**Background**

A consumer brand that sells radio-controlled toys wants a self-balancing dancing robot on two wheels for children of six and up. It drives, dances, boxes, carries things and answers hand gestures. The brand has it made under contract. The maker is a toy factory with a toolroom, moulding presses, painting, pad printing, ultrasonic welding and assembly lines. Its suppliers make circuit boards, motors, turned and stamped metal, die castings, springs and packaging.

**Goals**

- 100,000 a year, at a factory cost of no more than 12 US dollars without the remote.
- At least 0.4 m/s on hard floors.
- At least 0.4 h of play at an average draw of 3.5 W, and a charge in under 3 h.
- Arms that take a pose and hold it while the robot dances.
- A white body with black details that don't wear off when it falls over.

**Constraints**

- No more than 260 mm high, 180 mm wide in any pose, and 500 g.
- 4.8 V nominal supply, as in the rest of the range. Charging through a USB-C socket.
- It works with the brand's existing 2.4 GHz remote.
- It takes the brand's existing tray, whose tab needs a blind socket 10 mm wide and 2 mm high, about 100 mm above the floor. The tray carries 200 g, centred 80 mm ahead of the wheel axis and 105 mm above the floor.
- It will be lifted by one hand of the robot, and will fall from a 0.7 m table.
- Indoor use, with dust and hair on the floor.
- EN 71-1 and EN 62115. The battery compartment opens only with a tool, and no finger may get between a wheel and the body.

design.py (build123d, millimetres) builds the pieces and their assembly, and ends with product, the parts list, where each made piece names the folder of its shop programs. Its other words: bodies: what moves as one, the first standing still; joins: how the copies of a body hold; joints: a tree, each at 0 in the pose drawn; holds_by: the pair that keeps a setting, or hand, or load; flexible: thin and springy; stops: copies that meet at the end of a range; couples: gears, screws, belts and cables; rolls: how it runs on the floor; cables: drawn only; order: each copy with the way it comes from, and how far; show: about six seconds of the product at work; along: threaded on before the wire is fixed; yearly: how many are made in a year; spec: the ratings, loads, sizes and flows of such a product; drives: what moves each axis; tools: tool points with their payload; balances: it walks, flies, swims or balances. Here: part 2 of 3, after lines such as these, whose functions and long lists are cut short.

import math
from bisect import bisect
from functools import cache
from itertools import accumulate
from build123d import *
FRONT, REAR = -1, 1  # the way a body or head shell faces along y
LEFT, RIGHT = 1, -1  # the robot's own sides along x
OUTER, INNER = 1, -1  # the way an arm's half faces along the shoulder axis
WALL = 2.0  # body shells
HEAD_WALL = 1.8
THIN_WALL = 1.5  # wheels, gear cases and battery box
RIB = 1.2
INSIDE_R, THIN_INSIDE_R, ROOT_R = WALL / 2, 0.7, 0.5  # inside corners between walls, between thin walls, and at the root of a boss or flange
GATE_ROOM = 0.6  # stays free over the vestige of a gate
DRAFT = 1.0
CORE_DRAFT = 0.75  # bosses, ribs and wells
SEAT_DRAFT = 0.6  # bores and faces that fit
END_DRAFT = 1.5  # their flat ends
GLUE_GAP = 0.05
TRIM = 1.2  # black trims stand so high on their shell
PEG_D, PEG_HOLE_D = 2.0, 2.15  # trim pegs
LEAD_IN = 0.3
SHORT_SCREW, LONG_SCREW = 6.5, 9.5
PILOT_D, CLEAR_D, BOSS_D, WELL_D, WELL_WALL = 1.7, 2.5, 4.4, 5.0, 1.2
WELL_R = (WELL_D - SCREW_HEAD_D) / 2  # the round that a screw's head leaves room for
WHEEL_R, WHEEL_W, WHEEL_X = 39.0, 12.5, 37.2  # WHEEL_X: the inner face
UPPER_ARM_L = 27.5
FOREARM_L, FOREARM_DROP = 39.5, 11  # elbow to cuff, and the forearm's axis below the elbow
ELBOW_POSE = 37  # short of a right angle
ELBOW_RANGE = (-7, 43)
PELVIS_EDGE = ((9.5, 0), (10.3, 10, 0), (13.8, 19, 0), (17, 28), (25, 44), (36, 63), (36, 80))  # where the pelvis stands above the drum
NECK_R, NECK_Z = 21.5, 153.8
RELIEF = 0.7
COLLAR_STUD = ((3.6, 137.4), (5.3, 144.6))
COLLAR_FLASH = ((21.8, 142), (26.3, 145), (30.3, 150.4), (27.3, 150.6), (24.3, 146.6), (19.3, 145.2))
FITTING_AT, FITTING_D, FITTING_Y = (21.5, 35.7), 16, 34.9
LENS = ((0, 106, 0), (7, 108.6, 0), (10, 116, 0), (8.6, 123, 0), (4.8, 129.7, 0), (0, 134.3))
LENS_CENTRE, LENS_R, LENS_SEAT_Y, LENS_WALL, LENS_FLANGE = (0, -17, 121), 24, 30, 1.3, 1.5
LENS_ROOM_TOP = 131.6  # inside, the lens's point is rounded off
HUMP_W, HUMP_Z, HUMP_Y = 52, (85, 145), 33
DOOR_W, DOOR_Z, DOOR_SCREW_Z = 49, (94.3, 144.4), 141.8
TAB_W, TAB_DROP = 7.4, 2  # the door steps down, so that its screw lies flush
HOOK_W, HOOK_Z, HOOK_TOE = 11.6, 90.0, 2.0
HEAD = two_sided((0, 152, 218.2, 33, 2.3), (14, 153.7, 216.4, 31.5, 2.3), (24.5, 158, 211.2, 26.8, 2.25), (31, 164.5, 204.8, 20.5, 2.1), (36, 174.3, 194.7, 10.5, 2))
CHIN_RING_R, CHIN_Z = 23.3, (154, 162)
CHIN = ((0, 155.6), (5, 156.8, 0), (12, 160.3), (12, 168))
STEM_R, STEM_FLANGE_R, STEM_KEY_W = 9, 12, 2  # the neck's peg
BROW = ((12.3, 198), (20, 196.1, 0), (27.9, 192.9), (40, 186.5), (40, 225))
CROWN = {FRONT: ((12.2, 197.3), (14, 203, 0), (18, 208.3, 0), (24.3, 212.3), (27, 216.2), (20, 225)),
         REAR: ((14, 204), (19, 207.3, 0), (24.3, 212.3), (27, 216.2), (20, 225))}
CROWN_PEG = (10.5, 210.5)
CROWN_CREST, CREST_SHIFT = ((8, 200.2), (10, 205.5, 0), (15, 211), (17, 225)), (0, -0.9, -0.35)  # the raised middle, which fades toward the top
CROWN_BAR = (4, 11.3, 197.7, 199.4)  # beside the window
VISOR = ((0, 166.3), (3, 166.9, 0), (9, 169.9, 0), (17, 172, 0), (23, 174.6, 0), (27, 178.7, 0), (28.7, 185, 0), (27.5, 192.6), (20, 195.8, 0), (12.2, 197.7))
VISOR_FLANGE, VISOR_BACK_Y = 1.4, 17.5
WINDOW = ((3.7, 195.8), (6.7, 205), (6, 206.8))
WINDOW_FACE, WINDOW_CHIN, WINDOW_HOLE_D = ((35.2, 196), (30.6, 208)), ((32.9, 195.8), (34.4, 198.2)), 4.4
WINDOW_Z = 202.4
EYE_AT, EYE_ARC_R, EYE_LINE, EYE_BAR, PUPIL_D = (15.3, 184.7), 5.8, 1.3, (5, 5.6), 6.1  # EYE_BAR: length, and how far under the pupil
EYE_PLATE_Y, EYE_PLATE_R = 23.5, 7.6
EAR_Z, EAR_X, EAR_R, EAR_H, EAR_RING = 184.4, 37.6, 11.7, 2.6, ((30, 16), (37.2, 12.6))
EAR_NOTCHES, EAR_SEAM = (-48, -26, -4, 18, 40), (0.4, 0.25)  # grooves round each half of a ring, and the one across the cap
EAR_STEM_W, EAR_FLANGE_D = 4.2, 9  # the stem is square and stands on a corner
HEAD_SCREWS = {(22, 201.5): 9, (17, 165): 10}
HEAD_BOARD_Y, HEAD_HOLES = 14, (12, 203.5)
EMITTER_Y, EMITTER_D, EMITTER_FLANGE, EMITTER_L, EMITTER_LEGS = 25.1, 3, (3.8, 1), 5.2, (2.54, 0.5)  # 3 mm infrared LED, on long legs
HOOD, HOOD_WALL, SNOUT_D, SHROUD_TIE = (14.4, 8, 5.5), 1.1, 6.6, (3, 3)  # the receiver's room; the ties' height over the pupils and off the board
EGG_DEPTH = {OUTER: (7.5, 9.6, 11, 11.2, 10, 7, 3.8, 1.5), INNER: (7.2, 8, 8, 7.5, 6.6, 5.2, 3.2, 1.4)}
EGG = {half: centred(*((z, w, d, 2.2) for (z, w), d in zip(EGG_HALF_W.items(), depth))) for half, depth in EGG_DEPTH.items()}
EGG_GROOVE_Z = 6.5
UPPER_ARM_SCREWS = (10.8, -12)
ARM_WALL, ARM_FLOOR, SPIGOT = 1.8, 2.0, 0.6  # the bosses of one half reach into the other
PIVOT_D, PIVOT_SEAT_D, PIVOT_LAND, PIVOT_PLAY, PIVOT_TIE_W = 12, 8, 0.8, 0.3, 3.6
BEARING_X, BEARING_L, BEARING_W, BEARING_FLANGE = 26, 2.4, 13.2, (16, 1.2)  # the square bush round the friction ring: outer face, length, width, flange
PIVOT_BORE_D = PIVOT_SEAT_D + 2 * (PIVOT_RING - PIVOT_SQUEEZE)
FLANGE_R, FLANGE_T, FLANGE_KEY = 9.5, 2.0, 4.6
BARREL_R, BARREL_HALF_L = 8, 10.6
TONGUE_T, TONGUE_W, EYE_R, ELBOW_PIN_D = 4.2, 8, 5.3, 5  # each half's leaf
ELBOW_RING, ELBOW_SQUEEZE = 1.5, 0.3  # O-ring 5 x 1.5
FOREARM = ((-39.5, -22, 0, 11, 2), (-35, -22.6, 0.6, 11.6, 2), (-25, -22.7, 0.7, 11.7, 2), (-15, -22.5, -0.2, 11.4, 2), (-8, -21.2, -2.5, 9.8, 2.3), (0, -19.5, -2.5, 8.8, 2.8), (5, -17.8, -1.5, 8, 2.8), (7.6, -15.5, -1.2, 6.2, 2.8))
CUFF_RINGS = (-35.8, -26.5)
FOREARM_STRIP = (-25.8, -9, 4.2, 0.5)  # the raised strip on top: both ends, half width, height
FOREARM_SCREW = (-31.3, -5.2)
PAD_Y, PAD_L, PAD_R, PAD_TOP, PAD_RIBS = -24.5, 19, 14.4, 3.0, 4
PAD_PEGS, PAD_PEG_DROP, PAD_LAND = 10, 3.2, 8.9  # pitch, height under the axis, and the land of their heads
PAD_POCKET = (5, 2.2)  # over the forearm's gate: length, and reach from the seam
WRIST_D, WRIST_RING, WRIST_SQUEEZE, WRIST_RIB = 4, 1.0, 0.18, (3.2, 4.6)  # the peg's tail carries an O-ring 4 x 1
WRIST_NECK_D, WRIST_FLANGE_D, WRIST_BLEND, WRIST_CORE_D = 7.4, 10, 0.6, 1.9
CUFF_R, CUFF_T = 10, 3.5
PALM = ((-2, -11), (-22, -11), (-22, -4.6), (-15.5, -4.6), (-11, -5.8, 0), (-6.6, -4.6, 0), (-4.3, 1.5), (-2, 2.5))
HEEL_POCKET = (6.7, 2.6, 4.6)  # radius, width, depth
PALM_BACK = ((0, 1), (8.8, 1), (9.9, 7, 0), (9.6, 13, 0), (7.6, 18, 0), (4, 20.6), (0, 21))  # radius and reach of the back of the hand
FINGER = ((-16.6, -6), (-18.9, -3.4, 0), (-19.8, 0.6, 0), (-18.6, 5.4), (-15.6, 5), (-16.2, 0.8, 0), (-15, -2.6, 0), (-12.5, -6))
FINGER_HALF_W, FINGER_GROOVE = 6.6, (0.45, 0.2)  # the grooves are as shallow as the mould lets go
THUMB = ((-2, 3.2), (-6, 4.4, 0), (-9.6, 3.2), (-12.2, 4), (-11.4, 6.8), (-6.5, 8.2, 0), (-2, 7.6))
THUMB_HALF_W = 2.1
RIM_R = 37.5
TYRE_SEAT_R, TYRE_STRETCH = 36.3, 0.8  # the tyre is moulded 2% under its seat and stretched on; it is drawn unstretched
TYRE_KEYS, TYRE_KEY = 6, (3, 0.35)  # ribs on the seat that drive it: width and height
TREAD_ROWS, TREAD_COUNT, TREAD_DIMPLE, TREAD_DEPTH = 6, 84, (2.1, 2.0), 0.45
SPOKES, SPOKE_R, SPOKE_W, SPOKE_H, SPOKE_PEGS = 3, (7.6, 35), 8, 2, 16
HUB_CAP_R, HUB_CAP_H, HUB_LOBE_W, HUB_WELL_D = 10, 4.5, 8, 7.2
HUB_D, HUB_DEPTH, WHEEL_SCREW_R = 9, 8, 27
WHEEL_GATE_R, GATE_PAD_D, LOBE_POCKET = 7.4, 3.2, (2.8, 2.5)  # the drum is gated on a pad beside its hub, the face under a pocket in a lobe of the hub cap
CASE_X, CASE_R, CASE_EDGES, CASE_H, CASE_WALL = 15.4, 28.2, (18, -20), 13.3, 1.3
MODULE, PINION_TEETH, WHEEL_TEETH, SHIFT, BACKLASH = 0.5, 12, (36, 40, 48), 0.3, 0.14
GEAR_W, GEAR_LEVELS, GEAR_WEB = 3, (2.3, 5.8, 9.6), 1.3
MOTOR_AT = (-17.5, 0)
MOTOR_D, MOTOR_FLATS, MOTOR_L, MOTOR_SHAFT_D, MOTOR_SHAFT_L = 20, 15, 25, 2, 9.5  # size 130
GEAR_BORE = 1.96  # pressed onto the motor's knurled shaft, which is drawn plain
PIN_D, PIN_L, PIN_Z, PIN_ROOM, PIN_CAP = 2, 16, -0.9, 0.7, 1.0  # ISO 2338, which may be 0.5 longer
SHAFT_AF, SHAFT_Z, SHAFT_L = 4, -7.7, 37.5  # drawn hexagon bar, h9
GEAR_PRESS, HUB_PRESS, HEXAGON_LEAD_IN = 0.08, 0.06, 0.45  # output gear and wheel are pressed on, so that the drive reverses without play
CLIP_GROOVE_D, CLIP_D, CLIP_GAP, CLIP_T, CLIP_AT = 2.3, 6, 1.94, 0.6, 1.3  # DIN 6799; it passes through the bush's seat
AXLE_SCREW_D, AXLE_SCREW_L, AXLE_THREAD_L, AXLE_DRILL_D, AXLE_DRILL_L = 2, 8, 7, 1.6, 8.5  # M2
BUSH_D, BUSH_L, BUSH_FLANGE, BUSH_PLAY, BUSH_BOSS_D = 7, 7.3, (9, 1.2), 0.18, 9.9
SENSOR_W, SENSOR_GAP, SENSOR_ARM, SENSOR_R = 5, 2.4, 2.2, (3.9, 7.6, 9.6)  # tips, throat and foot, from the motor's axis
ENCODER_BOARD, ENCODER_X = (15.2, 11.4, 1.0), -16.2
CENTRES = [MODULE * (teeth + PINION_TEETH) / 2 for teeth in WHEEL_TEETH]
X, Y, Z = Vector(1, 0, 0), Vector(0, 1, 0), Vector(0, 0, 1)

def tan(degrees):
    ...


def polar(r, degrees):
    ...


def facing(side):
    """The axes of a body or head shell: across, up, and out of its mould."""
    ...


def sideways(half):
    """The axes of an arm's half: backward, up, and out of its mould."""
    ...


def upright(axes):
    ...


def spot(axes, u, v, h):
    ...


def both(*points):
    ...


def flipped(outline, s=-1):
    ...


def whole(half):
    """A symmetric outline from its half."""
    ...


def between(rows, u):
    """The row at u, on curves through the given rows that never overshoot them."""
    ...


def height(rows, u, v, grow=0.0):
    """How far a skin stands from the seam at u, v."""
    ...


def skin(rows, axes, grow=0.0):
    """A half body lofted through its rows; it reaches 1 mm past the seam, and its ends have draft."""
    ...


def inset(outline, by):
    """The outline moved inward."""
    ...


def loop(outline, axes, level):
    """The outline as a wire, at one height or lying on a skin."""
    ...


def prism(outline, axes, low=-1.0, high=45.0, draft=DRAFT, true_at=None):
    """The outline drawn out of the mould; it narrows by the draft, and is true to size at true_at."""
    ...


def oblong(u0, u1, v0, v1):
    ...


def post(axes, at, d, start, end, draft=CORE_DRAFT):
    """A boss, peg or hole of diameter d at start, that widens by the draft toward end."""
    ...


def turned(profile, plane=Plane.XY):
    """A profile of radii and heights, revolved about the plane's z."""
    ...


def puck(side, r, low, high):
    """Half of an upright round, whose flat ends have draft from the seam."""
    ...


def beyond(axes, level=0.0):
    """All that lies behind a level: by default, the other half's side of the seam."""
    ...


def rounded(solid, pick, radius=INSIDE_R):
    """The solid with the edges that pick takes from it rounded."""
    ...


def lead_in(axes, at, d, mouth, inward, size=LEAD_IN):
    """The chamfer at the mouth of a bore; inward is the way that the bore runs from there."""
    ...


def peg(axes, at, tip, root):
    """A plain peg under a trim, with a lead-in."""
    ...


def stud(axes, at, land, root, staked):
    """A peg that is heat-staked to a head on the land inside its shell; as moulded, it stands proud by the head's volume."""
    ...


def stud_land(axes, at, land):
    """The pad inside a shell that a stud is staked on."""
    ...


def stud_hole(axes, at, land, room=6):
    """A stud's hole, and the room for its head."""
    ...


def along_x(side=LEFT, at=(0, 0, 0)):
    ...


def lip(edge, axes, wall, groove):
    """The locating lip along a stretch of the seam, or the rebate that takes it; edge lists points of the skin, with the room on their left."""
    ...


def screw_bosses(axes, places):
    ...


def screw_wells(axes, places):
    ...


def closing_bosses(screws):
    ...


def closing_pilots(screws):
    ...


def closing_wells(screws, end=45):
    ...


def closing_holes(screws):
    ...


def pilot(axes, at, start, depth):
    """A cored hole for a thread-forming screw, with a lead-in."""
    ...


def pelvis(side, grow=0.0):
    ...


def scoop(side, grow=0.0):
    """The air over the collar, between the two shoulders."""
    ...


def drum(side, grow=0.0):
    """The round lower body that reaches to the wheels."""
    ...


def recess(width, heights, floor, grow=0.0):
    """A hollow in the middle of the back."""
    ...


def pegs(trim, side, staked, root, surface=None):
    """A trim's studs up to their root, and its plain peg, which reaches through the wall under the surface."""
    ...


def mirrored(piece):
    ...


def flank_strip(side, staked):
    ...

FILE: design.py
def make_flank_rear_right(staked=True):
    return mirrored(flank_strip(REAR, staked))


def collar_insert(outline, trim, staked):
    with BuildPart() as part:
        add(prism(outline, facing(FRONT), 15, 39, true_at=27))
        add(scoop(FRONT, GLUE_GAP - RELIEF), mode=Mode.INTERSECT)
        add(pegs(trim, FRONT, staked, 38))
        add(scoop(FRONT, TRIM), mode=Mode.SUBTRACT)
    return part.part


def make_collar_stud(staked=True):
    return collar_insert(whole(COLLAR_STUD), "collar", staked)


@cache
def make_collar_flash_left(staked=True):
    return collar_insert(COLLAR_FLASH, "flash", staked)


def make_collar_flash_right(staked=True):
    return mirrored(make_collar_flash_left(staked))


@cache
def make_fitting_left(staked=True):
    axes, r = facing(FRONT), FITTING_D / 2
    plane = Plane(spot(axes, *FITTING_AT, FITTING_Y), z_dir=-Y)
    face = ((0, -0.5), (0.8, -0.5), (0.9, 0), (2.4, -0.2, 0), (3.9, -0.9), (4.5, -0.9), (4.8, 0), (5.8, 0), (6, -0.4), (6.5, -0.4), (6.7, 0), (r - 0.8, 0), (r - 0.2, -0.7))
    with BuildPart() as part:
        add(turned((*face, (r, -9), (0, -9)), plane))
        add([drum(FRONT, GLUE_GAP), pelvis(FRONT, GLUE_GAP) & prism(inset(whole(PELVIS_EDGE), -GLUE_GAP), axes, -0.8)], mode=Mode.SUBTRACT)
        add(pegs("fitting", FRONT, staked, FITTING_Y - 1.2))
    return part.part


def make_fitting_right(staked=True):
    return mirrored(make_fitting_left(staked))


def lens_ball(grow=0.0):
    return Solid.make_sphere(LENS_R + grow, Plane(LENS_CENTRE, x_dir=Y, z_dir=Z))


def lens_dome(grow=0.0):
    return lens_ball(grow) & prism(inset(whole(LENS), -grow), facing(FRONT), LENS_SEAT_Y - (3 if grow else 1), 45, true_at=LENS_SEAT_Y)


def make_chest_lens():
    flank = [p[:2] for p in inset(whole(LENS), LENS_WALL)[:len(LENS) - 1]]
    outline = whole((*flank, (0, LENS_ROOM_TOP)))
    rims = [[spot(facing(FRONT), *p[:2], y) for p in inset(outline, (y - LENS_SEAT_Y) * tan(DRAFT))] for y in (LENS_SEAT_Y - 3, 45)]
    core = Solid.make_loft([Wire([Edge.make_spline(rim, periodic=True)]) for rim in rims], ruled=True)
    room = rounded(lens_ball(-LENS_WALL) & core, lambda shape: shape.edges().sort_by(Axis.Y)[0], THIN_INSIDE_R)
    with BuildPart() as part:
        add(lens_dome())
        add(prism(inset(whole(LENS), -LENS_FLANGE), facing(FRONT), LENS_SEAT_Y - LENS_WALL, LENS_SEAT_Y - GLUE_GAP, 0))
        add(prism(whole(LENS), facing(FRONT), LENS_SEAT_Y - 0.2, LENS_SEAT_Y + LEAD_IN + 0.1, 45, LENS_SEAT_Y + LEAD_IN))  # a bevel fills the flange's root
        add(room, mode=Mode.SUBTRACT)
    return part.part


def door_well(grow=0.0):
    """The room for the head of the door's screw, open at the top."""
    return recess(WELL_D, (DOOR_SCREW_Z - WELL_D / 2, DOOR_Z[1] + 15), HUMP_Y - TAB_DROP + THIN_WALL, grow)


def make_battery_door():
    axes, top = facing(REAR), HOOK_Z + 0.1 + THIN_WALL
    under = HUMP_Y - WALL - 0.1
    with BuildPart() as part:
        with BuildSketch(Plane.XZ.offset(-HUMP_Y)):
            with Locations((0, sum(DOOR_Z) / 2)):
                RectangleRounded(DOOR_W, DOOR_Z[1] - DOOR_Z[0], 2)
            with Locations((0, HOOK_Z + 0.1)):
                Rectangle(HOOK_W, 6, align=(Align.CENTER, Align.MIN))
        extrude(amount=-THIN_WALL)
        add(prism(oblong(-HOOK_W / 2, HOOK_W / 2, HOOK_Z + 0.1, top), axes, under, HUMP_Y, 0))
        add(prism(oblong(-HOOK_W / 2, HOOK_W / 2, HOOK_Z + 0.1 - HOOK_TOE, top), axes, under - RIB, under, 0))
        add([prism(oblong(-8, 8, z, z + RIB), axes, HUMP_Y + 1, HUMP_Y + THIN_WALL + 0.5, 0) for z in range(100, 109, 3)])  # finger grip
        add(prism(oblong(-TAB_W / 2, TAB_W / 2, DOOR_SCREW_Z - TAB_W / 2, DOOR_Z[1] - 0.05), axes, HUMP_Y - TAB_DROP, HUMP_Y, -DRAFT))
        add(door_well(), mode=Mode.SUBTRACT)
        add(post(axes, (0, DOOR_SCREW_Z), CLEAR_D, HUMP_Y - TAB_DROP - 1, HUMP_Y, 0), mode=Mode.SUBTRACT)
    return part.part


# ---------------------------------------------------------------- head
@cache
def helmet(side, grow=0.0):
    return skin(HEAD, facing(side), grow)


def on_helmet(x, z, grow=0.0):
    return height(HEAD, x, z, grow)


def on_brow(x, z, grow=0.0):
    return on_helmet(x, z, grow + RELIEF)


def ear_plane(side):
    return along_x(side, (0, 0, EAR_Z))


def stem(grow=0.0):
    """The flanged peg that the body's neck shuts in."""
    flange, top = NECK_Z - WALL - 0.25, CHIN_Z[1] - 2
    if grow:
        return turned(((0, top), (STEM_R + grow, top), (STEM_R + grow, NECK_Z - 7), (0, NECK_Z - 7)))
    return turned(((0, top), (STEM_R, top), (STEM_R, flange), (STEM_FLANGE_R, flange - 0.1), (STEM_FLANGE_R, flange - 1.4), (0, flange - 1.8)))


@cache
def skull(side, grow=0.0):
    """One half of the head as a solid: its outside, or with a negative grow its room."""
    axes = facing(side)
    with BuildPart() as part:
        add(helmet(side, grow))
        if grow == 0:
            add(helmet(side, RELIEF) & prism(whole(BROW), axes, -0.7, true_at=27))
        add(beyond((X, Y, Z), CHIN_Z[0] + 2 - grow), mode=Mode.SUBTRACT)
        add([puck(side, CHIN_RING_R + grow, CHIN_Z[0] - grow, CHIN_Z[1]), stem(grow)])
        if grow == 0 and side == FRONT:
            add(turned(((0, 155), (24, 155), (25.6, 164), (0, 164))) & prism(whole(CHIN), axes, 10))
        (root, root_r), (rim, rim_r) = EAR_RING
        add([turned(((0, root - 3), (root_r + grow, root - 3), (root_r + grow, root), (rim_r + grow, rim + grow), (0, EAR_X + grow)), ear_plane(s)) for s in (LEFT, RIGHT)])
        add(beyond(axes, 0 if grow == 0 else -0.4), mode=Mode.SUBTRACT)
    return part.part


def head_lips(side):
    crest = [(x, between(HEAD, x)[1]) for x in range(18, -19, -6)]
    cheek = [(x, between(HEAD, x)[0]) for x in (25.5, 27.5, 29.5, 31)]
    return [lip(edge, facing(side), HEAD_WALL, side == REAR) for edge in (crest, cheek, flipped(cheek)[::-1])]


def ear_stem(plane, low, high, grow=0.0):
    corner = (EAR_STEM_W / 2 + grow) * math.sqrt(2)
    return prism([polar(corner, a) for a in range(0, 360, 90)], (plane.x_dir, plane.y_dir, plane.z_dir), low, high, 0).translate(plane.origin)


def ear_holes():
    return [ear_stem(ear_plane(s), EAR_X - 4, EAR_X + 1, 0.1) for s in (LEFT, RIGHT)]


def ear_notches(side):
    """Fine grooves across the rings round the ears."""
    (root, root_r), (rim, rim_r) = EAR_RING
    foot, head, cuts = root + 3.9, rim - 0.25, []
    for s in (LEFT, RIGHT):
        floor = turned(((0, root), (root_r - 0.35, root), (rim_r - 0.35, rim), (0, rim)), ear_plane(s)) + helmet(side, RELIEF + GLUE_GAP)
        for angle in EAR_NOTCHES:
            low, high = (EAR_Z + polar(root_r + (rim_r - root_r) * (x - root) / (rim - root), angle)[1] for x in (foot, head))
            groove = (foot, low - 0.3), (head, high - 0.3), (head, high + 0.3), (foot, low + 0.3)
            cuts.append(prism(flipped(groove, s), facing(side), 6, 17, -DRAFT, 10) - floor)
    return cuts


def make_head_front():
    axes = facing(FRONT)
    with BuildPart() as room:
        add(skull(FRONT, -HEAD_WALL))
        add(closing_bosses(HEAD_SCREWS), mode=Mode.SUBTRACT)
        add([post(axes, at, BOSS_D, HEAD_BOARD_Y, 45) for at in both(HEAD_HOLES)], mode=Mode.SUBTRACT)
    with BuildPart() as part:
        add(skull(FRONT))
        add(room.part, mode=Mode.SUBTRACT)
        add(head_lips(FRONT))
        add(prism(whole(VISOR), axes, 12, 45, true_at=27), mode=Mode.SUBTRACT)
        add(ear_holes() + ear_notches(FRONT), mode=Mode.SUBTRACT)
        add([post(axes, at, PEG_HOLE_D, 5, 45, 0) for at in both(CROWN_PEG)] + [post(axes, (0, WINDOW_Z), WINDOW_HOLE_D, 15, 45, 0)], mode=Mode.SUBTRACT)
        add(closing_pilots(HEAD_SCREWS) + [pilot(axes, at, HEAD_BOARD_Y, 10) for at in both(HEAD_HOLES)], mode=Mode.SUBTRACT)
    return part.part


def make_head_rear():
    axes = facing(REAR)
    with BuildPart() as room:
        add(skull(REAR, -HEAD_WALL))
        add(closing_wells(HEAD_SCREWS), mode=Mode.SUBTRACT)
    with BuildPart() as part:
        add(skull(REAR))
        add(prism(oblong(-STEM_KEY_W / 2, STEM_KEY_W / 2, NECK_Z - 3, CHIN_Z[0] + 1), axes, STEM_R - 1, STEM_FLANGE_R - 0.3, 0))  # keeps the head from turning
        add(room.part, mode=Mode.SUBTRACT)
        add(head_lips(REAR) + ear_holes() + ear_notches(REAR), mode=Mode.SUBTRACT)
        add(closing_wells(HEAD_SCREWS, 1))
        add(closing_holes(HEAD_SCREWS), mode=Mode.SUBTRACT)
        add([post(axes, at, PEG_HOLE_D, 5, 45, 0) for at in both(CROWN_PEG)], mode=Mode.SUBTRACT)
    return part.part


def crown(side):
    axes, top = facing(side), RELIEF + TRIM - 0.1
    with BuildPart() as part:
        add(prism(whole(CROWN[side]), axes, GLUE_GAP, 40, true_at=27))
        add(helmet(side, RELIEF + GLUE_GAP), mode=Mode.SUBTRACT)
        add([peg(axes, at, on_brow(*at, -2.2), 35) for at in both(CROWN_PEG)])
        add(helmet(side, top), mode=Mode.INTERSECT)
        if side == FRONT:
            raised = [helmet(side, top).translate(CREST_SHIFT) & prism(whole(CROWN_CREST), axes, 2, 40, true_at=27)]
            raised += [helmet(side, top + 0.6) & prism(flipped(oblong(*CROWN_BAR), s), axes, 25, 36, 3, 32) for s in (LEFT, RIGHT)]
            add([panel - helmet(side, top - 0.6) for panel in raised])
            add(prism(inset(whole(WINDOW), -0.15), axes, 20, 40, 0), mode=Mode.SUBTRACT)
    return part.part


def make_crown_front():
    return crown(FRONT)


def make_crown_rear():
    return crown(REAR)


def make_forehead_window():
    axes = facing(FRONT)
    face, chin = (Plane((0, -y0, z0), z_dir=(0, z0 - z1, y0 - y1)) for (y0, z0), (y1, z1) in (WINDOW_FACE, WINDOW_CHIN))
    with BuildPart() as part:
        add(prism(whole(WINDOW), axes, 22, 36, 2, 26))
        split(bisect_by=face, keep=Keep.BOTTOM)
        chamfer(part.faces().sort_by(Axis.Y)[0].edges(), 0.6)
        split(bisect_by=chin, keep=Keep.BOTTOM)
        add(helmet(FRONT, RELIEF + GLUE_GAP), mode=Mode.SUBTRACT)
        add(post(axes, (0, WINDOW_Z), WINDOW_HOLE_D - 0.1, on_brow(0, WINDOW_Z, -1.6), on_brow(0, WINDOW_Z, 1.6), 0))
        add(post(axes, (0, WINDOW_Z), WINDOW_HOLE_D - 2.3, on_brow(0, WINDOW_Z, 1.0), 20), mode=Mode.SUBTRACT)
    return part.part


def eye_lines(grow=0.0):
    """The arc over each pupil and the bar under it."""
    with BuildSketch(Plane.XZ) as lines:
        with Locations(both(EYE_AT)):
            SlotArc(Edge.make_circle(EYE_ARC_R, start_angle=5, end_angle=175), EYE_LINE + 2 * grow)
            with Locations((0, -EYE_BAR[1])):
                SlotOverall(EYE_BAR[0] + 2 * grow, EYE_LINE + 2 * grow)
    return lines.sketch


def pupils(grow=0.0):
    """The visor's holes for the shroud's tubes; they widen inward, as a lead-in."""
    return [post(facing(FRONT), at, PUPIL_D + 0.1 + 2 * grow, 33, 24, 4) for at in both(EYE_AT)]


def make_visor():
    axes, outline = facing(FRONT), whole(VISOR)
    inside = -HEAD_WALL - GLUE_GAP
    with BuildPart() as room:
        add(helmet(FRONT, -1.3) & prism(inset(outline, 1.6), axes, 5, true_at=27))
        add(helmet(FRONT, inside - 1.2))
    with BuildPart() as part:
        add(helmet(FRONT, 0.25) & prism(inset(outline, 0.1), axes, 8, true_at=27))
        add(helmet(FRONT, inside) & prism(inset(outline, -VISOR_FLANGE), axes, 7, true_at=27))
        add([room.part, beyond(axes, VISOR_BACK_Y)], mode=Mode.SUBTRACT)
        extrude(eye_lines(0.08), amount=40, dir=-Y, mode=Mode.SUBTRACT)
        add(pupils(), mode=Mode.SUBTRACT)
    return part.part


def make_eye_guide():
    """Carries the light of the blue lamps to the arcs and bars of both eyes."""
    with BuildPart() as part:
        extrude(eye_lines(0.06).translate((0, -EYE_PLATE_Y, 0)), amount=12, dir=-Y, taper=CORE_DRAFT)
        add(helmet(FRONT, 0.15), mode=Mode.INTERSECT)
        with BuildSketch(Plane.XZ.offset(EYE_PLATE_Y)):
            with Locations((0, EYE_AT[1])):
                Rectangle(2 * EYE_AT[0], EYE_PLATE_R)
            with Locations(both(EYE_AT)):
                Circle(EYE_PLATE_R)
                Circle(PUPIL_D / 2 + 0.45, mode=Mode.SUBTRACT)
        extrude(amount=-THIN_WALL)
    return part.part


def hood(grow=0.0):
    """The room round the infrared receiver."""
    wide, high, deep = HOOD
    outline = inset(oblong(-wide / 2, wide / 2, WINDOW_Z - high / 2, WINDOW_Z + high / 2), -grow)
    return prism(outline, facing(FRONT), HEAD_BOARD_Y, HEAD_BOARD_Y + deep + grow)


def emitter_bores(grow=0.0):
    """The bores for the emitters' legs, up to the step that their flanges stand on."""
    return [post(facing(FRONT), at, EMITTER_D + 0.3 + 2 * grow, EMITTER_Y, HEAD_BOARD_Y, SEAT_DRAFT) for at in both(EYE_AT)]


def make_infrared_shroud():
    """Keeps the emitters' light from the receiver: a black tube from the board out through each pupil, and a hood with a snout up to the forehead window."""
    axes, (over, off), side = facing(FRONT), SHROUD_TIE, HOOD[0] / 2
    tie_z, roof = EYE_AT[1] + over - RIB / 2, HEAD_BOARD_Y + HOOD[2]
    tie = ((side - 0.2, tie_z), (EYE_AT[0], tie_z), (EYE_AT[0], tie_z + RIB), (side - 0.2 + RIB, tie_z + RIB), (side - 0.2 + RIB, WINDOW_Z - 2), (side - 0.2, WINDOW_Z - 2))
    with BuildPart() as part:
        add([post(axes, at, PUPIL_D - 0.1, 34, HEAD_BOARD_Y, SEAT_DRAFT) & helmet(FRONT, 0.25) for at in both(EYE_AT)])
        add([hood(HOOD_WALL), *(prism(flipped(tie, s), axes, HEAD_BOARD_Y, HEAD_BOARD_Y + off, 0) for s in (LEFT, RIGHT))])
        add(post(axes, (0, WINDOW_Z), SNOUT_D, 30, roof + 0.5, SEAT_DRAFT) & helmet(FRONT, -HEAD_WALL - 0.1))
        add([hood(), post(axes, (0, WINDOW_Z), WINDOW_HOLE_D + 0.1, roof - 1, 30, SEAT_DRAFT), *emitter_bores()], mode=Mode.SUBTRACT)
        add([post(axes, at, EMITTER_FLANGE[0] + 0.15, EMITTER_Y, 34, SEAT_DRAFT) for at in both(EYE_AT)], mode=Mode.SUBTRACT)
    return part.part


def make_ear_cap():
    """A domed cap on a flanged stem; z points away from the head."""
    r, stem_r, under, (wide, deep) = EAR_R, EAR_STEM_W / 2 - 0.2, -HEAD_WALL - 0.15, EAR_SEAM
    with BuildPart() as part:
        with BuildSketch(Plane.XZ):
            with BuildLine():
                ThreePointArc((0, EAR_H), (r / 2, EAR_H - 0.15), (r - 0.9, EAR_H - 0.55))
                RadiusArc((r - 0.9, EAR_H - 0.55), (r, EAR_H - 1.5), 1)
                Polyline((r, EAR_H - 1.5), (r, 0.3), (stem_r, 0.05), (stem_r, under), (EAR_FLANGE_D / 2, under - 0.1), (EAR_FLANGE_D / 2, under - 1.3), (0, under - 1.5), (0, EAR_H))
            make_face()
        revolve(axis=Axis.Z)
        add(prism(oblong(-wide / 2, wide / 2, -r - 1, r + 1), FLAT, 1, EAR_H + 1, 0) - part.part.translate((0, 0, -deep)), mode=Mode.SUBTRACT)
        add(ear_stem(Plane.XY, under - 0.5, 0.5))
    return part.part


# ---------------------------------------------------------------- arms
def egg(half, grow=0.0):
    """One half of an upper arm as a solid, hollowed at its foot to clear the elbow's barrel."""
    axes = sideways(half)
    with BuildPart() as part:
        add(skin(EGG[half], upright(axes), grow))
        add(post(axes, (0, -UPPER_ARM_L), 2 * (BARREL_R + 0.3 - grow), -2, 15), mode=Mode.SUBTRACT)
        add(beyond(axes, 0 if grow == 0 else -0.4), mode=Mode.SUBTRACT)
    return part.part


def upper_arm_screws():
    return [(0, z) for z in UPPER_ARM_SCREWS]


def spigots(places):
    return [post(sideways(OUTER), at, BOSS_D - 0.1, -SPIGOT, 1, 0) for at in places]


def sockets(places):
    return [post(sideways(INNER), at, BOSS_D, -1, SPIGOT, 0) for at in places]

def upper_arm_half(half, features):
    """Two ribs carry the edges of the elbow's tongue on to the lower screw."""
    axes, edge, root, screw = sideways(half), TONGUE_W / 2, BARREL_R - UPPER_ARM_L, UPPER_ARM_SCREWS[1]
    brace = (edge - RIB, root), (edge, root), (edge - 1.9, screw), (edge - 1.9 - RIB, screw)
    features = [*features, *(prism(flipped(brace, s), axes, -0.5, 15, -SEAT_DRAFT) for s in (-1, 1))]
    with BuildPart() as part:
        add(egg(half))
        groove = prism(oblong(-15, 15, EGG_GROOVE_Z - 0.25, EGG_GROOVE_Z + 0.25), axes, -0.7, 15, -CORE_DRAFT)
        if half == INNER:  # the shoulder's peg is blended in, and the groove stops short of the blend
            add(post(axes, (0, 0), PIVOT_D - 0.3, PIVOT_STEP, EGG_DEPTH[INNER][3] - 1.7, SEAT_DRAFT))
            fillet(part.faces().sort_by(SortBy.AREA)[-1].inner_wires()[0].edges(), THIN_INSIDE_R)
            groove -= post(axes, (0, 0), PIVOT_D + 2 * THIN_INSIDE_R + 0.6, -1, 16)
        add(groove - skin(EGG[half], upright(axes), -0.3), mode=Mode.SUBTRACT)
        with BuildSketch(Plane.YZ):
            with Locations((0, -UPPER_ARM_L)):
                Circle(EYE_R)
                Rectangle(TONGUE_W, BARREL_R + 1, align=(Align.CENTER, Align.MIN))
                Circle(ELBOW_PIN_D / 2 + 0.1, mode=Mode.SUBTRACT)
        extrude(amount=half * TONGUE_T, taper=SEAT_DRAFT)
        room = rounded(egg(half, -ARM_WALL), lambda part: [e for e in part.faces().filter_by(GeomType.CONE).edges() if (e @ 0.5).X * half > 1], THIN_INSIDE_R)
        add(room.cut(*features), mode=Mode.SUBTRACT)
    return part.part


def make_upper_arm_outer():
    axes = sideways(OUTER)
    with BuildPart() as part:
        add(upper_arm_half(OUTER, screw_bosses(axes, upper_arm_screws())))
        add(spigots(upper_arm_screws()))
        add([pilot(axes, (y, z), -SPIGOT, SPIGOT + height(EGG[OUTER], z, y, -ARM_WALL)) for y, z in upper_arm_screws()], mode=Mode.SUBTRACT)
    return part.part


PIVOT_STEP, PIVOT_END = BEARING_X - 0.1, BEARING_X + BEARING_L + 0.1


def make_upper_arm_inner():
    """The shoulder's peg is a tube that runs on to the seam, where ribs tie it to both screw wells."""
    axes, step = sideways(INNER), PIVOT_STEP
    tie = prism(oblong(-PIVOT_TIE_W / 2, PIVOT_TIE_W / 2, *sorted(UPPER_ARM_SCREWS)), axes, -0.5, 15, -CORE_DRAFT)
    with BuildPart() as part:
        add(upper_arm_half(INNER, [*screw_wells(axes, upper_arm_screws()), post(axes, (0, 0), PIVOT_D + 0.1, -0.5, 15), tie]))
        add([post(axes, (0, 0), PIVOT_BORE_D - PIVOT_PLAY, step, step + PIVOT_LAND, 0), post(axes, (0, 0), PIVOT_SEAT_D, step, PIVOT_END, 0)])
        add(prism(oblong(-FLANGE_KEY / 2, FLANGE_KEY / 2, -FLANGE_KEY / 2, FLANGE_KEY / 2), axes, PIVOT_END, PIVOT_END + 0.8, 0))
        add(rounded(post(axes, (0, 0), PIVOT_D - 2 * THIN_WALL - 0.4, step - THIN_WALL, -1), lambda bore: bore.edges().sort_by(Axis.X)[0], THIN_INSIDE_R), mode=Mode.SUBTRACT)
        add(pilot(axes, (0, 0), PIVOT_END + 0.8, -SHORT_SCREW), mode=Mode.SUBTRACT)
        add([rounded(post(axes, at, WELL_D, ARM_FLOOR, 15), lambda well: well.edges().sort_by(Axis.X)[-1], WELL_R) for at in upper_arm_screws()], mode=Mode.SUBTRACT)
        add([post(axes, at, CLEAR_D, -1, ARM_FLOOR + 1, 0) for at in upper_arm_screws()], mode=Mode.SUBTRACT)
        add(sockets(upper_arm_screws()), mode=Mode.SUBTRACT)
    return part.part


def make_shoulder_bearing():
    """Squeezes the friction ring all round, and comes with the arm; its square lies in the body's ribs. z points into the body."""
    wide, thick = BEARING_FLANGE
    with BuildPart() as part:
        Box(wide, wide, thick, align=BASE)
        chamfer(part.edges().group_by(Axis.Z)[-1], LEAD_IN)
        Box(BEARING_W, BEARING_W, BEARING_L, align=BASE)
        Cylinder(PIVOT_BORE_D / 2, BEARING_L, align=BASE, mode=Mode.SUBTRACT)
        add(lead_in(FLAT, (0, 0), PIVOT_BORE_D, BEARING_L, -1), mode=Mode.SUBTRACT)
    return part.part


def make_shoulder_flange():
    """Keeps the shoulder's peg in the body; it turns with the peg on a square, so that its screw stays tight. z points into the body."""
    with BuildPart() as part:
        with BuildSketch():
            Circle(FLANGE_R)
        extrude(amount=FLANGE_T)
        chamfer(part.edges().group_by(Axis.Z)[0], LEAD_IN)
        Box(FLANGE_KEY + 0.15, FLANGE_KEY + 0.15, 2 * 0.8, mode=Mode.SUBTRACT)
        Cylinder(CLEAR_D / 2, 2 * FLANGE_T, mode=Mode.SUBTRACT)
    return part.part


def sleeve(half, grow=0.0):
    return skin(FOREARM, sideways(half), grow)


def wrist_plane():
    """z points out of the cuff."""
    return Plane((0, -FOREARM_L, -FOREARM_DROP), x_dir=X, z_dir=-Y)


def forearm(half, grow=0.0):
    """One half of a forearm with the elbow's barrel, as a solid."""
    axes = sideways(half)
    r, end = BARREL_R + grow, BARREL_HALF_L + grow
    with BuildPart() as part:
        add(sleeve(half, grow))
        if grow == 0:
            ring = sleeve(half, -0.35)
            add([prism(oblong(y - 0.3, y + 0.3, -FOREARM_DROP + PAD_TOP + 0.5, 3), axes, -0.7, 15, -CORE_DRAFT) - ring for y in CUFF_RINGS[1:]], mode=Mode.SUBTRACT)
            add(prism(oblong(CUFF_RINGS[0] - 0.3, CUFF_RINGS[0] + 0.3, -26, 3), axes, -0.7, 15, -CORE_DRAFT) - ring, mode=Mode.SUBTRACT)
            first, last, half_width, rise = FOREARM_STRIP
            add(sleeve(half, rise) & prism(oblong(first, last, -FOREARM_DROP, 5), axes, -0.7, half_width))
        add(turned(((0, -0.8), (r, -0.8), (r - 0.3, end - 1.8), (r - 0.8, end - 0.6, 0), (r - 2, end), (0, end)), along_x(half)))
        add(beyond(axes, 0 if grow == 0 else -0.4), mode=Mode.SUBTRACT)
    return part.part


def pad_pegs(y=PAD_Y, z=-FOREARM_DROP):
    return [(y + s * PAD_PEGS / 2, z - PAD_PEG_DROP) for s in (-1, 1)]


def forearm_openings(half):
    """The slot that the upper arm's tongue swings in, the wrist's bore and the holes for the pad."""
    axes, ends = sideways(half), [90 - ELBOW_POSE + a for a in ELBOW_RANGE]
    corner = lambda a, s, r: tuple(p + q for p, q in zip(polar(r, a), polar(s * TONGUE_W / 2, a + 90)))
    slot = corner(ends[0], -1, 3), corner(ends[0], -1, 12), corner(ends[1], 1, 12), corner(ends[1], 1, 3)
    neck, ring = WRIST_NECK_D / 2 + 0.12, WRIST_D / 2 + WRIST_RING - WRIST_SQUEEZE
    bore = ((0, 1), (neck + WRIST_BLEND + 1, 1), (neck, -WRIST_BLEND), (neck, -2.6), (ring, -2.6), (ring, -WRIST_RIB[1] - 1), (0, -WRIST_RIB[1] - 1))
    holes = [hole for at in pad_pegs() for hole in stud_hole(axes, at, PAD_LAND, 3)]
    return [prism(slot, axes, -1, TONGUE_T + 0.3, SEAT_DRAFT, 0) - post(axes, (0, 0), 2 * EYE_R, -2, 7, 0), turned(bore, wrist_plane()), *holes]


def wrist_rib(half):
    return prism(oblong(WRIST_RIB[0] - FOREARM_L, WRIST_RIB[1] - FOREARM_L, -26, 3), sideways(half), -0.5, 15, -SEAT_DRAFT, 3)


@cache
def make_forearm_outer_left():
    axes, seat = sideways(OUTER), TONGUE_T + ELBOW_RING - ELBOW_SQUEEZE
    with BuildPart() as room:
        add(forearm(OUTER, -ARM_WALL))
        add([*screw_bosses(axes, [FOREARM_SCREW]), wrist_rib(OUTER), post(axes, (0, 0), ELBOW_PIN_D + 2 * ELBOW_RING + 0.2, seat, 15)], mode=Mode.SUBTRACT)
        add([stud_land(axes, at, PAD_LAND) for at in pad_pegs()], mode=Mode.SUBTRACT)
    with BuildPart() as part:
        add(forearm(OUTER))
        add(room.part, mode=Mode.SUBTRACT)
        add(forearm_openings(OUTER), mode=Mode.SUBTRACT)
        add([*spigots([FOREARM_SCREW]), post(axes, (0, 0), ELBOW_PIN_D - 0.1, -TONGUE_T - SPIGOT, seat + 1, SEAT_DRAFT)])
        add([pilot(axes, FOREARM_SCREW, -SPIGOT, 8), pilot(axes, (0, 0), -TONGUE_T - SPIGOT, TONGUE_T + SPIGOT + BARREL_HALF_L - ARM_WALL)], mode=Mode.SUBTRACT)
        add(turned(((1.5, 0), (2.7, 0), (2.9, 1), (1.3, 1)), along_x(OUTER).offset(BARREL_HALF_L - 0.35)), mode=Mode.SUBTRACT)
    return part.part


@cache
def make_forearm_inner_left():
    axes = sideways(INNER)
    with BuildPart() as room:
        add(forearm(INNER, -ARM_WALL))
        add([*screw_wells(axes, [FOREARM_SCREW]), wrist_rib(INNER), post(axes, (0, 0), WELL_D + 2 * THIN_WALL, TONGUE_T, 15)], mode=Mode.SUBTRACT)
        add([stud_land(axes, at, PAD_LAND) for at in pad_pegs()], mode=Mode.SUBTRACT)
    with BuildPart() as part:
        add(forearm(INNER))
        add(room.part, mode=Mode.SUBTRACT)
        add([*forearm_openings(INNER), *sockets([FOREARM_SCREW]), post(axes, (0, 0), ELBOW_PIN_D, 0, TONGUE_T + SPIGOT, 0)], mode=Mode.SUBTRACT)
        add([post(axes, FOREARM_SCREW, WELL_D, ARM_FLOOR, 15), post(axes, (0, 0), WELL_D, TONGUE_T + ARM_FLOOR, 15)], mode=Mode.SUBTRACT)
        add([post(axes, at, CLEAR_D, -1, TONGUE_T + ARM_FLOOR + 1, 0) for at in (FOREARM_SCREW, (0, 0))], mode=Mode.SUBTRACT)
    return part.part


def make_forearm_outer_right():
    return mirrored(make_forearm_outer_left())


def make_forearm_inner_right():
    return mirrored(make_forearm_inner_left())


PAD_BORE_R = FOREARM[2][3] + GLUE_GAP


def pad_pocket(grow=0.0):
    """The room inside the guard for the vestige of the forearm's gate."""
    length, reach = PAD_POCKET
    ring = Solid.make_cylinder(PAD_BORE_R + GATE_ROOM + grow, PAD_L, Plane((0, -PAD_L / 2, 0), x_dir=Z, z_dir=Y))
    return ring & prism(oblong(-length / 2 - grow, length / 2 + grow, -PAD_R, -PAD_R / 2), sideways(OUTER), -1, reach + grow, true_at=0)


def make_forearm_pad(staked=True):
    """Half of the ribbed guard under a forearm, about the forearm's axis; it fits either way round."""
    axes, pitch, bore = sideways(OUTER), PAD_L / PAD_RIBS, PAD_BORE_R
    crest = lambda y: PAD_R - 0.9 * (2 * y / PAD_L) ** 2
    back = []
    for y in (pitch * k - PAD_L / 2 for k in range(PAD_RIBS)):
        back += [(crest(y) - 0.8, y + 0.1), (crest(y + 0.8), y + 0.9), (crest(y + pitch - 0.8), y + pitch - 0.9), (crest(y + pitch) - 0.8, y + pitch - 0.1)]
    with BuildPart() as part:
        add(turned(((bore, -PAD_L / 2), *back, (bore, PAD_L / 2)), Plane((0, 0, 0), x_dir=-X, z_dir=Y)))
        corner = PAD_L / 2 + 0.5
        add(prism(((-corner, -20), (corner, -20), (corner, PAD_TOP - 2), (corner - 2, PAD_TOP), (2 - corner, PAD_TOP), (-corner, PAD_TOP - 2)), axes, GLUE_GAP, 20, true_at=12), mode=Mode.INTERSECT)
        add(pad_pocket(), mode=Mode.SUBTRACT)
        add([stud(axes, at, PAD_LAND, bore + 0.3, staked) for at in pad_pegs(0, 0)])
    return part.part


def both_ways(outline, half_width, draft=1.5):
    """A profile drawn out to both sides of the hand's middle."""
    return Solid.make_loft([loop(inset(outline, abs(x) * tan(draft)), sideways(OUTER), x) for x in (-half_width, 0, half_width)], ruled=True)


def hand_pockets(reach=7.0):
    """Core out the heel of the hand from behind the cuff, and the neck along its axis; they are drawn out by a slide."""
    radius, width, depth = HEEL_POCKET
    with BuildPart() as part:
        with BuildSketch(Plane.XZ.offset(depth)):
            SlotArc(Edge.make_circle(radius, start_angle=235, end_angle=305), width)
        extrude(amount=-depth - reach, taper=-CORE_DRAFT)
    return [part.part, post(facing(REAR), (0, 0), WRIST_CORE_D, 1.5 - CUFF_T, reach, SEAT_DRAFT)]


def make_hand():
    """Cuff, cupped palm with four curled fingers, thumb and wrist peg; the origin lies on the forearm's end."""
    axis, neck, tail, collar = Plane((0, 0, 0), x_dir=Z, z_dir=-Y), WRIST_NECK_D / 2, WRIST_D / 2, WRIST_D / 2 + 0.7
    wall, (rib_front, rib_back) = ARM_WALL + 0.15, WRIST_RIB
    with BuildPart() as part:
        add(both_ways(PALM, CUFF_R + 1))
        add(turned(PALM_BACK, axis), mode=Mode.INTERSECT)
        flank, depth = FINGER_GROOVE
        grooves = [(k * FINGER_HALF_W / 2 + s * flank, depth * (s == 0)) for k in (-1, 0, 1) for s in (-1, 0, 1)]
        stations = [(-FINGER_HALF_W, 0), *grooves, (FINGER_HALF_W, 0)]
        add(Solid.make_loft([loop(inset(FINGER, abs(x) * tan(END_DRAFT) + by), sideways(OUTER), x) for x, by in stations], ruled=True))
        add(both_ways(THUMB, THUMB_HALF_W))
        add(turned(((0, CUFF_T + 0.3), (CUFF_R - 1.2, CUFF_T), (CUFF_R - 0.3, CUFF_T - 0.5, 0), (CUFF_R, CUFF_T - 1.3), (CUFF_R, 0.4),
                    (neck + WRIST_BLEND, 0.1), (neck + 0.3 * WRIST_BLEND, 0.1 - 0.3 * WRIST_BLEND, 0), (neck, 0.1 - WRIST_BLEND),
                    (neck, -wall), (WRIST_FLANGE_D / 2, -wall - 0.05), (WRIST_FLANGE_D / 2, 0.2 - rib_front), (tail, 0.15 - rib_front),
                    (tail, -rib_back - 0.1), (collar, -rib_back - 0.15), (collar, -rib_back - 1.1), (0, -rib_back - 1.2)), axis))
        add(hand_pockets(), mode=Mode.SUBTRACT)
    return part.part


# ---------------------------------------------------------------- wheels
FLAT = X, Y, Z
BASE = (Align.CENTER, Align.CENTER, Align.MIN)
HUB_FLOOR = HUB_DEPTH + THIN_WALL
FACE_Z = WHEEL_W - THIN_WALL
HUB_END = CASE_X + CASE_H + BUSH_L - WHEEL_X
WHEEL_GATE = polar(WHEEL_GATE_R, 180 / SPOKES)


def wheel_screws():
    return [polar(WHEEL_SCREW_R, 360 * (k + 0.5) / SPOKES) for k in range(SPOKES)]


def hexagon(across):
    with BuildSketch() as outline:
        RegularPolygon(across / 2, 6, major_radius=False)
    return outline.sketch


def hexagon_lead_in(mouth, inward):
    return lead_in(FLAT, (0, 0), SHAFT_AF, mouth, inward, HEXAGON_LEAD_IN)


def tyre_key(grow=0.0, top=FACE_Z):
    width, high = TYRE_KEY
    return prism(inset(oblong(TYRE_SEAT_R - 1.2, TYRE_SEAT_R + high, -width / 2, width / 2), -grow), FLAT, 1, top)


def make_wheel_drum():
    with BuildPart() as part:
        with BuildSketch(Plane.XZ) as profile:
            Polygon((0, HUB_END), (HUB_D / 2, HUB_END), (HUB_D / 2, 0), (RIM_R - 0.4, 0), (RIM_R, 0.4), (RIM_R, THIN_WALL), (TYRE_SEAT_R, THIN_WALL), (TYRE_SEAT_R - 0.14, FACE_Z),
                    (TYRE_SEAT_R - THIN_WALL, FACE_Z), (TYRE_SEAT_R - THIN_WALL - 0.14, THIN_WALL), (HUB_D / 2, THIN_WALL), (HUB_D / 2 - 0.14, HUB_FLOOR), (0, HUB_FLOOR), align=None)
            fillet([v for v in profile.vertices() if math.isclose(v.Y, THIN_WALL) and v.X < RIM_R - 0.1], THIN_INSIDE_R)
            fillet(profile.vertices().sort_by_distance((HUB_D / 2, 0))[0], ROOT_R)
        revolve(axis=Axis.Z)
        add([post(FLAT, at, WELL_D + 2 * WELL_WALL, 3 + THIN_WALL, 1) for at in wheel_screws()])
        fillet([edge for wire in part.faces().sort_by_distance((WHEEL_SCREW_R, 0, THIN_WALL))[0].inner_wires() for edge in wire.edges() if edge.arc_center.length > HUB_D], ROOT_R)
        add(post(FLAT, WHEEL_GATE, GATE_PAD_D, HUB_END, 1, 3))
        with PolarLocations(0, SPOKES):
            add(prism(oblong(HUB_D / 2 - 0.5, TYRE_SEAT_R - 1, -RIB / 2, RIB / 2), FLAT, 1, 6))
        with PolarLocations(0, TYRE_KEYS):
            add(tyre_key())
        add([post(FLAT, at, WELL_D, 3, -1) for at in wheel_screws()] + [post(FLAT, at, CLEAR_D, 2, 6, 0) for at in wheel_screws()], mode=Mode.SUBTRACT)
        extrude(hexagon(SHAFT_AF - HUB_PRESS).translate((0, 0, HUB_DEPTH)), amount=-WHEEL_W, mode=Mode.SUBTRACT)
        add([hexagon_lead_in(HUB_END, 1), post(FLAT, (0, 0), AXLE_SCREW_D + 0.3, 0, WHEEL_W, 0)], mode=Mode.SUBTRACT)
    return part.part


def spoke_pegs():
    middle = sum(SPOKE_R) / 2
    return [(middle + s * SPOKE_PEGS / 2, 0) for s in (-1, 1)]


def make_wheel_face():
    pilot_r = TYRE_SEAT_R - THIN_WALL - 0.15
    with BuildPart() as part:
        with BuildSketch(Plane.XZ):
            Polygon((HUB_WELL_D / 2 + 1.2, FACE_Z), (pilot_r - RIB, FACE_Z), (pilot_r - RIB, FACE_Z - 1.5), (pilot_r - 0.3, FACE_Z - 1.5), (pilot_r, FACE_Z - 1.2), (pilot_r, FACE_Z),
                    (RIM_R, FACE_Z), (RIM_R, WHEEL_W - 0.4), (RIM_R - 0.4, WHEEL_W), (HUB_WELL_D / 2 + 1.2, WHEEL_W), align=None)
        revolve(axis=Axis.Z)
        add([post(FLAT, at, BOSS_D, 3 + THIN_WALL, FACE_Z + 0.5) for at in wheel_screws()])
        add([pilot(FLAT, at, 3 + THIN_WALL, 6.4) for at in wheel_screws()], mode=Mode.SUBTRACT)
        with PolarLocations(0, SPOKES):
            add([post(FLAT, at, PEG_HOLE_D, FACE_Z - 1, WHEEL_W + 1, 0) for at in spoke_pegs()], mode=Mode.SUBTRACT)
        add(post(FLAT, (-HUB_CAP_R + 2.6, 0), PEG_HOLE_D, FACE_Z - 1, WHEEL_W + 1, 0), mode=Mode.SUBTRACT)
    return part.part


def make_spoke(staked=True):
    with BuildPart() as part:
        with BuildSketch(Plane.XY.offset(WHEEL_W)):
            with Locations((sum(SPOKE_R) / 2, 0)):
                SlotOverall(SPOKE_R[1] - SPOKE_R[0], SPOKE_W)
        extrude(amount=SPOKE_H, taper=3)
        chamfer(part.edges().group_by(Axis.Z)[-1], 0.9)
        add([stud(FLAT, at, FACE_Z, WHEEL_W + 0.5, staked) for at in spoke_pegs()])
    return part.part


def lobe_pockets(grow=0.0):
    """Core out the two lobes that have no peg; one lies over the vestige of the wheel face's gate."""
    (x, y), (d, depth) = WHEEL_GATE, LOBE_POCKET
    return [post(FLAT, (x, s * y), d + 2 * grow, WHEEL_W + depth + grow, WHEEL_W - 1, DRAFT) for s in (-1, 1)]


def make_hub_cap():
    """Three lobes between the spokes, round the well of the axle screw."""
    corner, spread = math.hypot(HUB_CAP_R, HUB_LOBE_W / 2), 60 - math.degrees(math.atan2(HUB_LOBE_W / 2, HUB_CAP_R))
    lobes = [p for a in range(0, 360, 360 // SPOKES) for p in (polar(corner, a - spread), (*polar(SPOKE_R[0] - 0.7, a), 0), polar(corner, a + spread))]
    with BuildPart() as part:
        add(Solid.make_loft([loop(inset(lobes, by), FLAT, WHEEL_W + z) for by, z in ((0, 0), (0.5, HUB_CAP_H - 0.4), (0.9, HUB_CAP_H))], ruled=True))
        add([post(FLAT, (0, 0), HUB_WELL_D + 2.2, HUB_FLOOR, WHEEL_W + 0.5, 0), post(FLAT, (-HUB_CAP_R + 2.6, 0), PEG_D, FACE_Z, WHEEL_W + 0.5, 0)])
        add([post(FLAT, (0, 0), HUB_WELL_D - 0.4, HUB_FLOOR + RIB, WHEEL_W + HUB_CAP_H + 1, 2), post(FLAT, (0, 0), AXLE_SCREW_D + 0.3, 0, WHEEL_W, 0)], mode=Mode.SUBTRACT)
        add(lobe_pockets(), mode=Mode.SUBTRACT)
    return part.part


def make_tyre():
    lip_r, seat, pitch = RIM_R - TYRE_STRETCH, TYRE_SEAT_R - TYRE_STRETCH, (WHEEL_W - 3.5) / (TREAD_ROWS - 1)
    long, wide = TREAD_DIMPLE
    with BuildPart() as part:
        with BuildSketch(Plane.XZ) as profile:
            Polygon((lip_r, 0.1), (WHEEL_R - 0.4, 0.1), (WHEEL_R, 0.5), (WHEEL_R, WHEEL_W - 0.5), (WHEEL_R - 0.4, WHEEL_W - 0.1), (lip_r, WHEEL_W - 0.1),
                    (lip_r, FACE_Z - 0.05), (seat - 0.14, FACE_Z - 0.05), (seat, THIN_WALL + 0.05), (lip_r, THIN_WALL + 0.05), align=None)
            fillet(profile.vertices().sort_by_distance((seat, THIN_WALL))[0], THIN_INSIDE_R)
        revolve(axis=Axis.Z)
        with PolarLocations(0, TYRE_KEYS):
            add(tyre_key(0.03, WHEEL_W), mode=Mode.SUBTRACT)
        mouth = Wire.make_polygon([(WHEEL_R + 0.05, y, z) for y, z in ((long / 2, 0), (0, wide / 2), (-long / 2, 0), (0, -wide / 2))])
        dimple = Solid.make_loft([mouth, Vertex(WHEEL_R - TREAD_DEPTH, 0, 0)], ruled=True)
        add([Rot(0, 0, 360 * (k + 0.25 + row / 2) / TREAD_COUNT) * Pos(0, 0, 1.75 + row * pitch) * dimple
             for row in range(TREAD_ROWS) for k in range(TREAD_COUNT)], mode=Mode.SUBTRACT)
    return part.part


# ---------------------------------------------------------------- drives
def gear_axes():
    """Motor, first gear, second gear and axle."""
    motor, second = Vector(*MOTOR_AT), Vector(0, CENTRES[2])
    span = second - motor
    along = (CENTRES[0] ** 2 - CENTRES[1] ** 2 + span.length ** 2) / (2 * span.length)
    first = motor + span.normalized() * along + Z.cross(span.normalized()) * math.sqrt(CENTRES[0] ** 2 - along ** 2)
    return [(p.X, p.Y) for p in (motor, first, second, Vector())]


GEAR_AXES = gear_axes()


def gear_turns(axle):
    """How motor, first gear, second gear and axle stand when their teeth are in mesh."""
    turns = [axle]
    for k in (2, 1, 0):
        (x0, y0), (x1, y1) = GEAR_AXES[k + 1], GEAR_AXES[k]
        line = math.degrees(math.atan2(y1 - y0, x1 - x0))
        turns.insert(0, line + 180 + 180 / PINION_TEETH - (turns[0] - line) * WHEEL_TEETH[k] / PINION_TEETH)
    return turns


def teeth(count, z):
    """Involute teeth of 20 degrees; pinions are shifted out and wheels in."""
    shift, addendum = (SHIFT, 0.9) if count == PINION_TEETH else (-SHIFT, 1)
    pitch = MODULE * count / 2
    base, root, tip = pitch * math.cos(math.radians(20)), pitch + MODULE * (shift - 1.25), pitch + MODULE * (shift + addendum)
    involute = lambda r: math.degrees(math.tan(a := math.acos(min(base / r, 1))) - a)
    half = math.degrees((MODULE * (math.pi / 2 + 2 * shift * tan(20)) - BACKLASH / 2) / (2 * pitch)) + involute(pitch)
    radii = [max(base, root) + (tip - max(base, root)) * t for t in (0, 0.35, 1)]
    flank = [(root, half)] * (root < base - 0.05) + [(r, half - involute(r), *[0] * (k == 1)) for k, r in enumerate(radii)]
    outline = [(*polar(r, 360 * k / count + s * a), *rest) for k in range(count) for s in (-1, 1) for r, a, *rest in flank[::-s]]
    return Face(loop(outline, FLAT, z))


PINION_Z = GEAR_LEVELS[0] - 0.15, GEAR_LEVELS[0] + GEAR_W + 0.6


def make_motor_pinion():
    with BuildPart() as part:
        extrude(teeth(PINION_TEETH, PINION_Z[0]), amount=PINION_Z[1] - PINION_Z[0], dir=Z)
        Cylinder(GEAR_BORE / 2, 20, mode=Mode.SUBTRACT)
        add(lead_in(FLAT, (0, 0), GEAR_BORE, PINION_Z[0], 1), mode=Mode.SUBTRACT)
    return part.part


def gear_wheel(stage, hub_r):
    """A toothed rim on a thin web."""
    level = GEAR_LEVELS[stage]
    with BuildPart() as part:
        extrude(teeth(WHEEL_TEETH[stage], level), amount=GEAR_W, dir=Z)
        with BuildSketch(Plane.XY.offset(level + GEAR_WEB)):
            Circle(MODULE * (WHEEL_TEETH[stage] / 2 - 1.55) - 1.4)
            Circle(hub_r, mode=Mode.SUBTRACT)
        extrude(amount=GEAR_W, mode=Mode.SUBTRACT)
    return part.part


def compound_gear(stage):
    with BuildPart() as part:
        add(gear_wheel(stage, 3.7))
        extrude(teeth(PINION_TEETH, GEAR_LEVELS[stage] + GEAR_W), amount=GEAR_LEVELS[stage + 1] - GEAR_LEVELS[stage] + 0.4, dir=Z)
        Cylinder(PIN_D / 2 + 0.06, 40, mode=Mode.SUBTRACT)
        add(lead_in(FLAT, (0, 0), PIN_D + 0.12, GEAR_LEVELS[stage], 1), mode=Mode.SUBTRACT)
    return part.part


def make_first_gear():
    return compound_gear(0)


def make_second_gear():
    return compound_gear(1)


GEAR_HUB = (THIN_WALL + 0.1 + BUSH_FLANGE[1] + 0.05, CASE_H - 0.1 - BUSH_FLANGE[1] - 0.05)


def make_output_gear():
    with BuildPart() as part:
        add(gear_wheel(2, SHAFT_AF / 4))
        add(post(FLAT, (0, 0), 7.2, *GEAR_HUB))
        extrude(hexagon(SHAFT_AF - GEAR_PRESS), amount=CASE_H, mode=Mode.SUBTRACT)
        add(hexagon_lead_in(GEAR_HUB[0], 1), mode=Mode.SUBTRACT)
    return part.part


def make_bush():
    """Turns with the hexagon shaft; z = 0 is the face of the flange that bears on the case."""
    flange_d, flange_t = BUSH_FLANGE
    with BuildPart() as part:
        with BuildSketch(Plane.XZ):
            Polygon((0, -flange_t), (flange_d / 2, -flange_t), (flange_d / 2, 0), (BUSH_D / 2, 0), (BUSH_D / 2, BUSH_L - 0.3), (BUSH_D / 2 - 0.3, BUSH_L), (0, BUSH_L), align=None)
        revolve(axis=Axis.Z)
        extrude(hexagon(SHAFT_AF + 0.06), amount=BUSH_L, both=True, mode=Mode.SUBTRACT)
        add([hexagon_lead_in(-flange_t, 1), hexagon_lead_in(BUSH_L, -1)], mode=Mode.SUBTRACT)
    return part.part


SHAFT_CHAMFER = 0.5


def make_wheel_shaft():
    corner = SHAFT_AF / math.sqrt(3) + 0.1
    with BuildPart() as part:
        with BuildSketch(Plane.XZ):
            Polygon((0, 0), (corner - SHAFT_CHAMFER, 0), (corner, SHAFT_CHAMFER), (corner, CLIP_AT), (CLIP_GROOVE_D / 2, CLIP_AT), (CLIP_GROOVE_D / 2, CLIP_AT + CLIP_T + 0.05),
                    (corner, CLIP_AT + CLIP_T + 0.05), (corner, SHAFT_L - SHAFT_CHAMFER), (corner - SHAFT_CHAMFER, SHAFT_L), (0, SHAFT_L), align=None)
        revolve(axis=Axis.Z)
        extrude(hexagon(SHAFT_AF), amount=SHAFT_L, mode=Mode.INTERSECT)
        point = AXLE_DRILL_D / 2 / tan(59)
        add(turned(((0, 1), (AXLE_SCREW_D / 2, 1), (AXLE_SCREW_D / 2, -AXLE_THREAD_L), (AXLE_DRILL_D / 2, -AXLE_THREAD_L), (AXLE_DRILL_D / 2, -AXLE_DRILL_L), (0, -AXLE_DRILL_L - point)),
                   Plane.XY.offset(SHAFT_L)), mode=Mode.SUBTRACT)
    return part.part


def case_outline(by=0.0, z=0.0):
    right, low = CASE_EDGES
    with BuildSketch(Plane.XY.offset(z)) as outline:
        Circle(CASE_R - by)
        with Locations((right - by, low + by)):
            Rectangle(60, 60, align=(Align.MAX, Align.MIN), mode=Mode.INTERSECT)
        fillet([v for v in outline.vertices() if v.X > right - by - 0.01 or v.Y < low + by + 0.01], 4 - by)
    return outline.sketch


def can(grow=0.0, z=0.0):
    """The outline of a 130 motor, with its flats toward the axle."""
    with BuildSketch(Plane.XY.offset(z)) as outline:
        with Locations(MOTOR_AT):
            Circle(MOTOR_D / 2 + grow)
            Rectangle(MOTOR_FLATS + 2 * grow, 2 * MOTOR_D, mode=Mode.INTERSECT)
    return outline.sketch


ENCODER_Y = MOTOR_AT[1] - SENSOR_R[2]  # the encoder board's top
ENCODER_Z = THIN_WALL + 0.2 + ENCODER_BOARD[1] / 2


def encoder_post(x, half_width, low, high):
    return prism(oblong(x - half_width, x + half_width, ENCODER_Y - ENCODER_BOARD[2] - 1.3, ENCODER_Y + 1.3), FLAT, low, high, 0)


def encoder_groove(start, end, floor, mouth):
    """The groove that takes an edge of the encoder board, flared at its mouth."""
    inward, low, high = math.copysign(LEAD_IN, floor - mouth), ENCODER_Y - ENCODER_BOARD[2] - 0.1, ENCODER_Y + 0.1
    side = (low, floor), (low, mouth + inward), (low - LEAD_IN, mouth), (high + LEAD_IN, mouth), (high, mouth + inward), (high, floor)
    return prism(side, sideways(OUTER), start, end, 0)
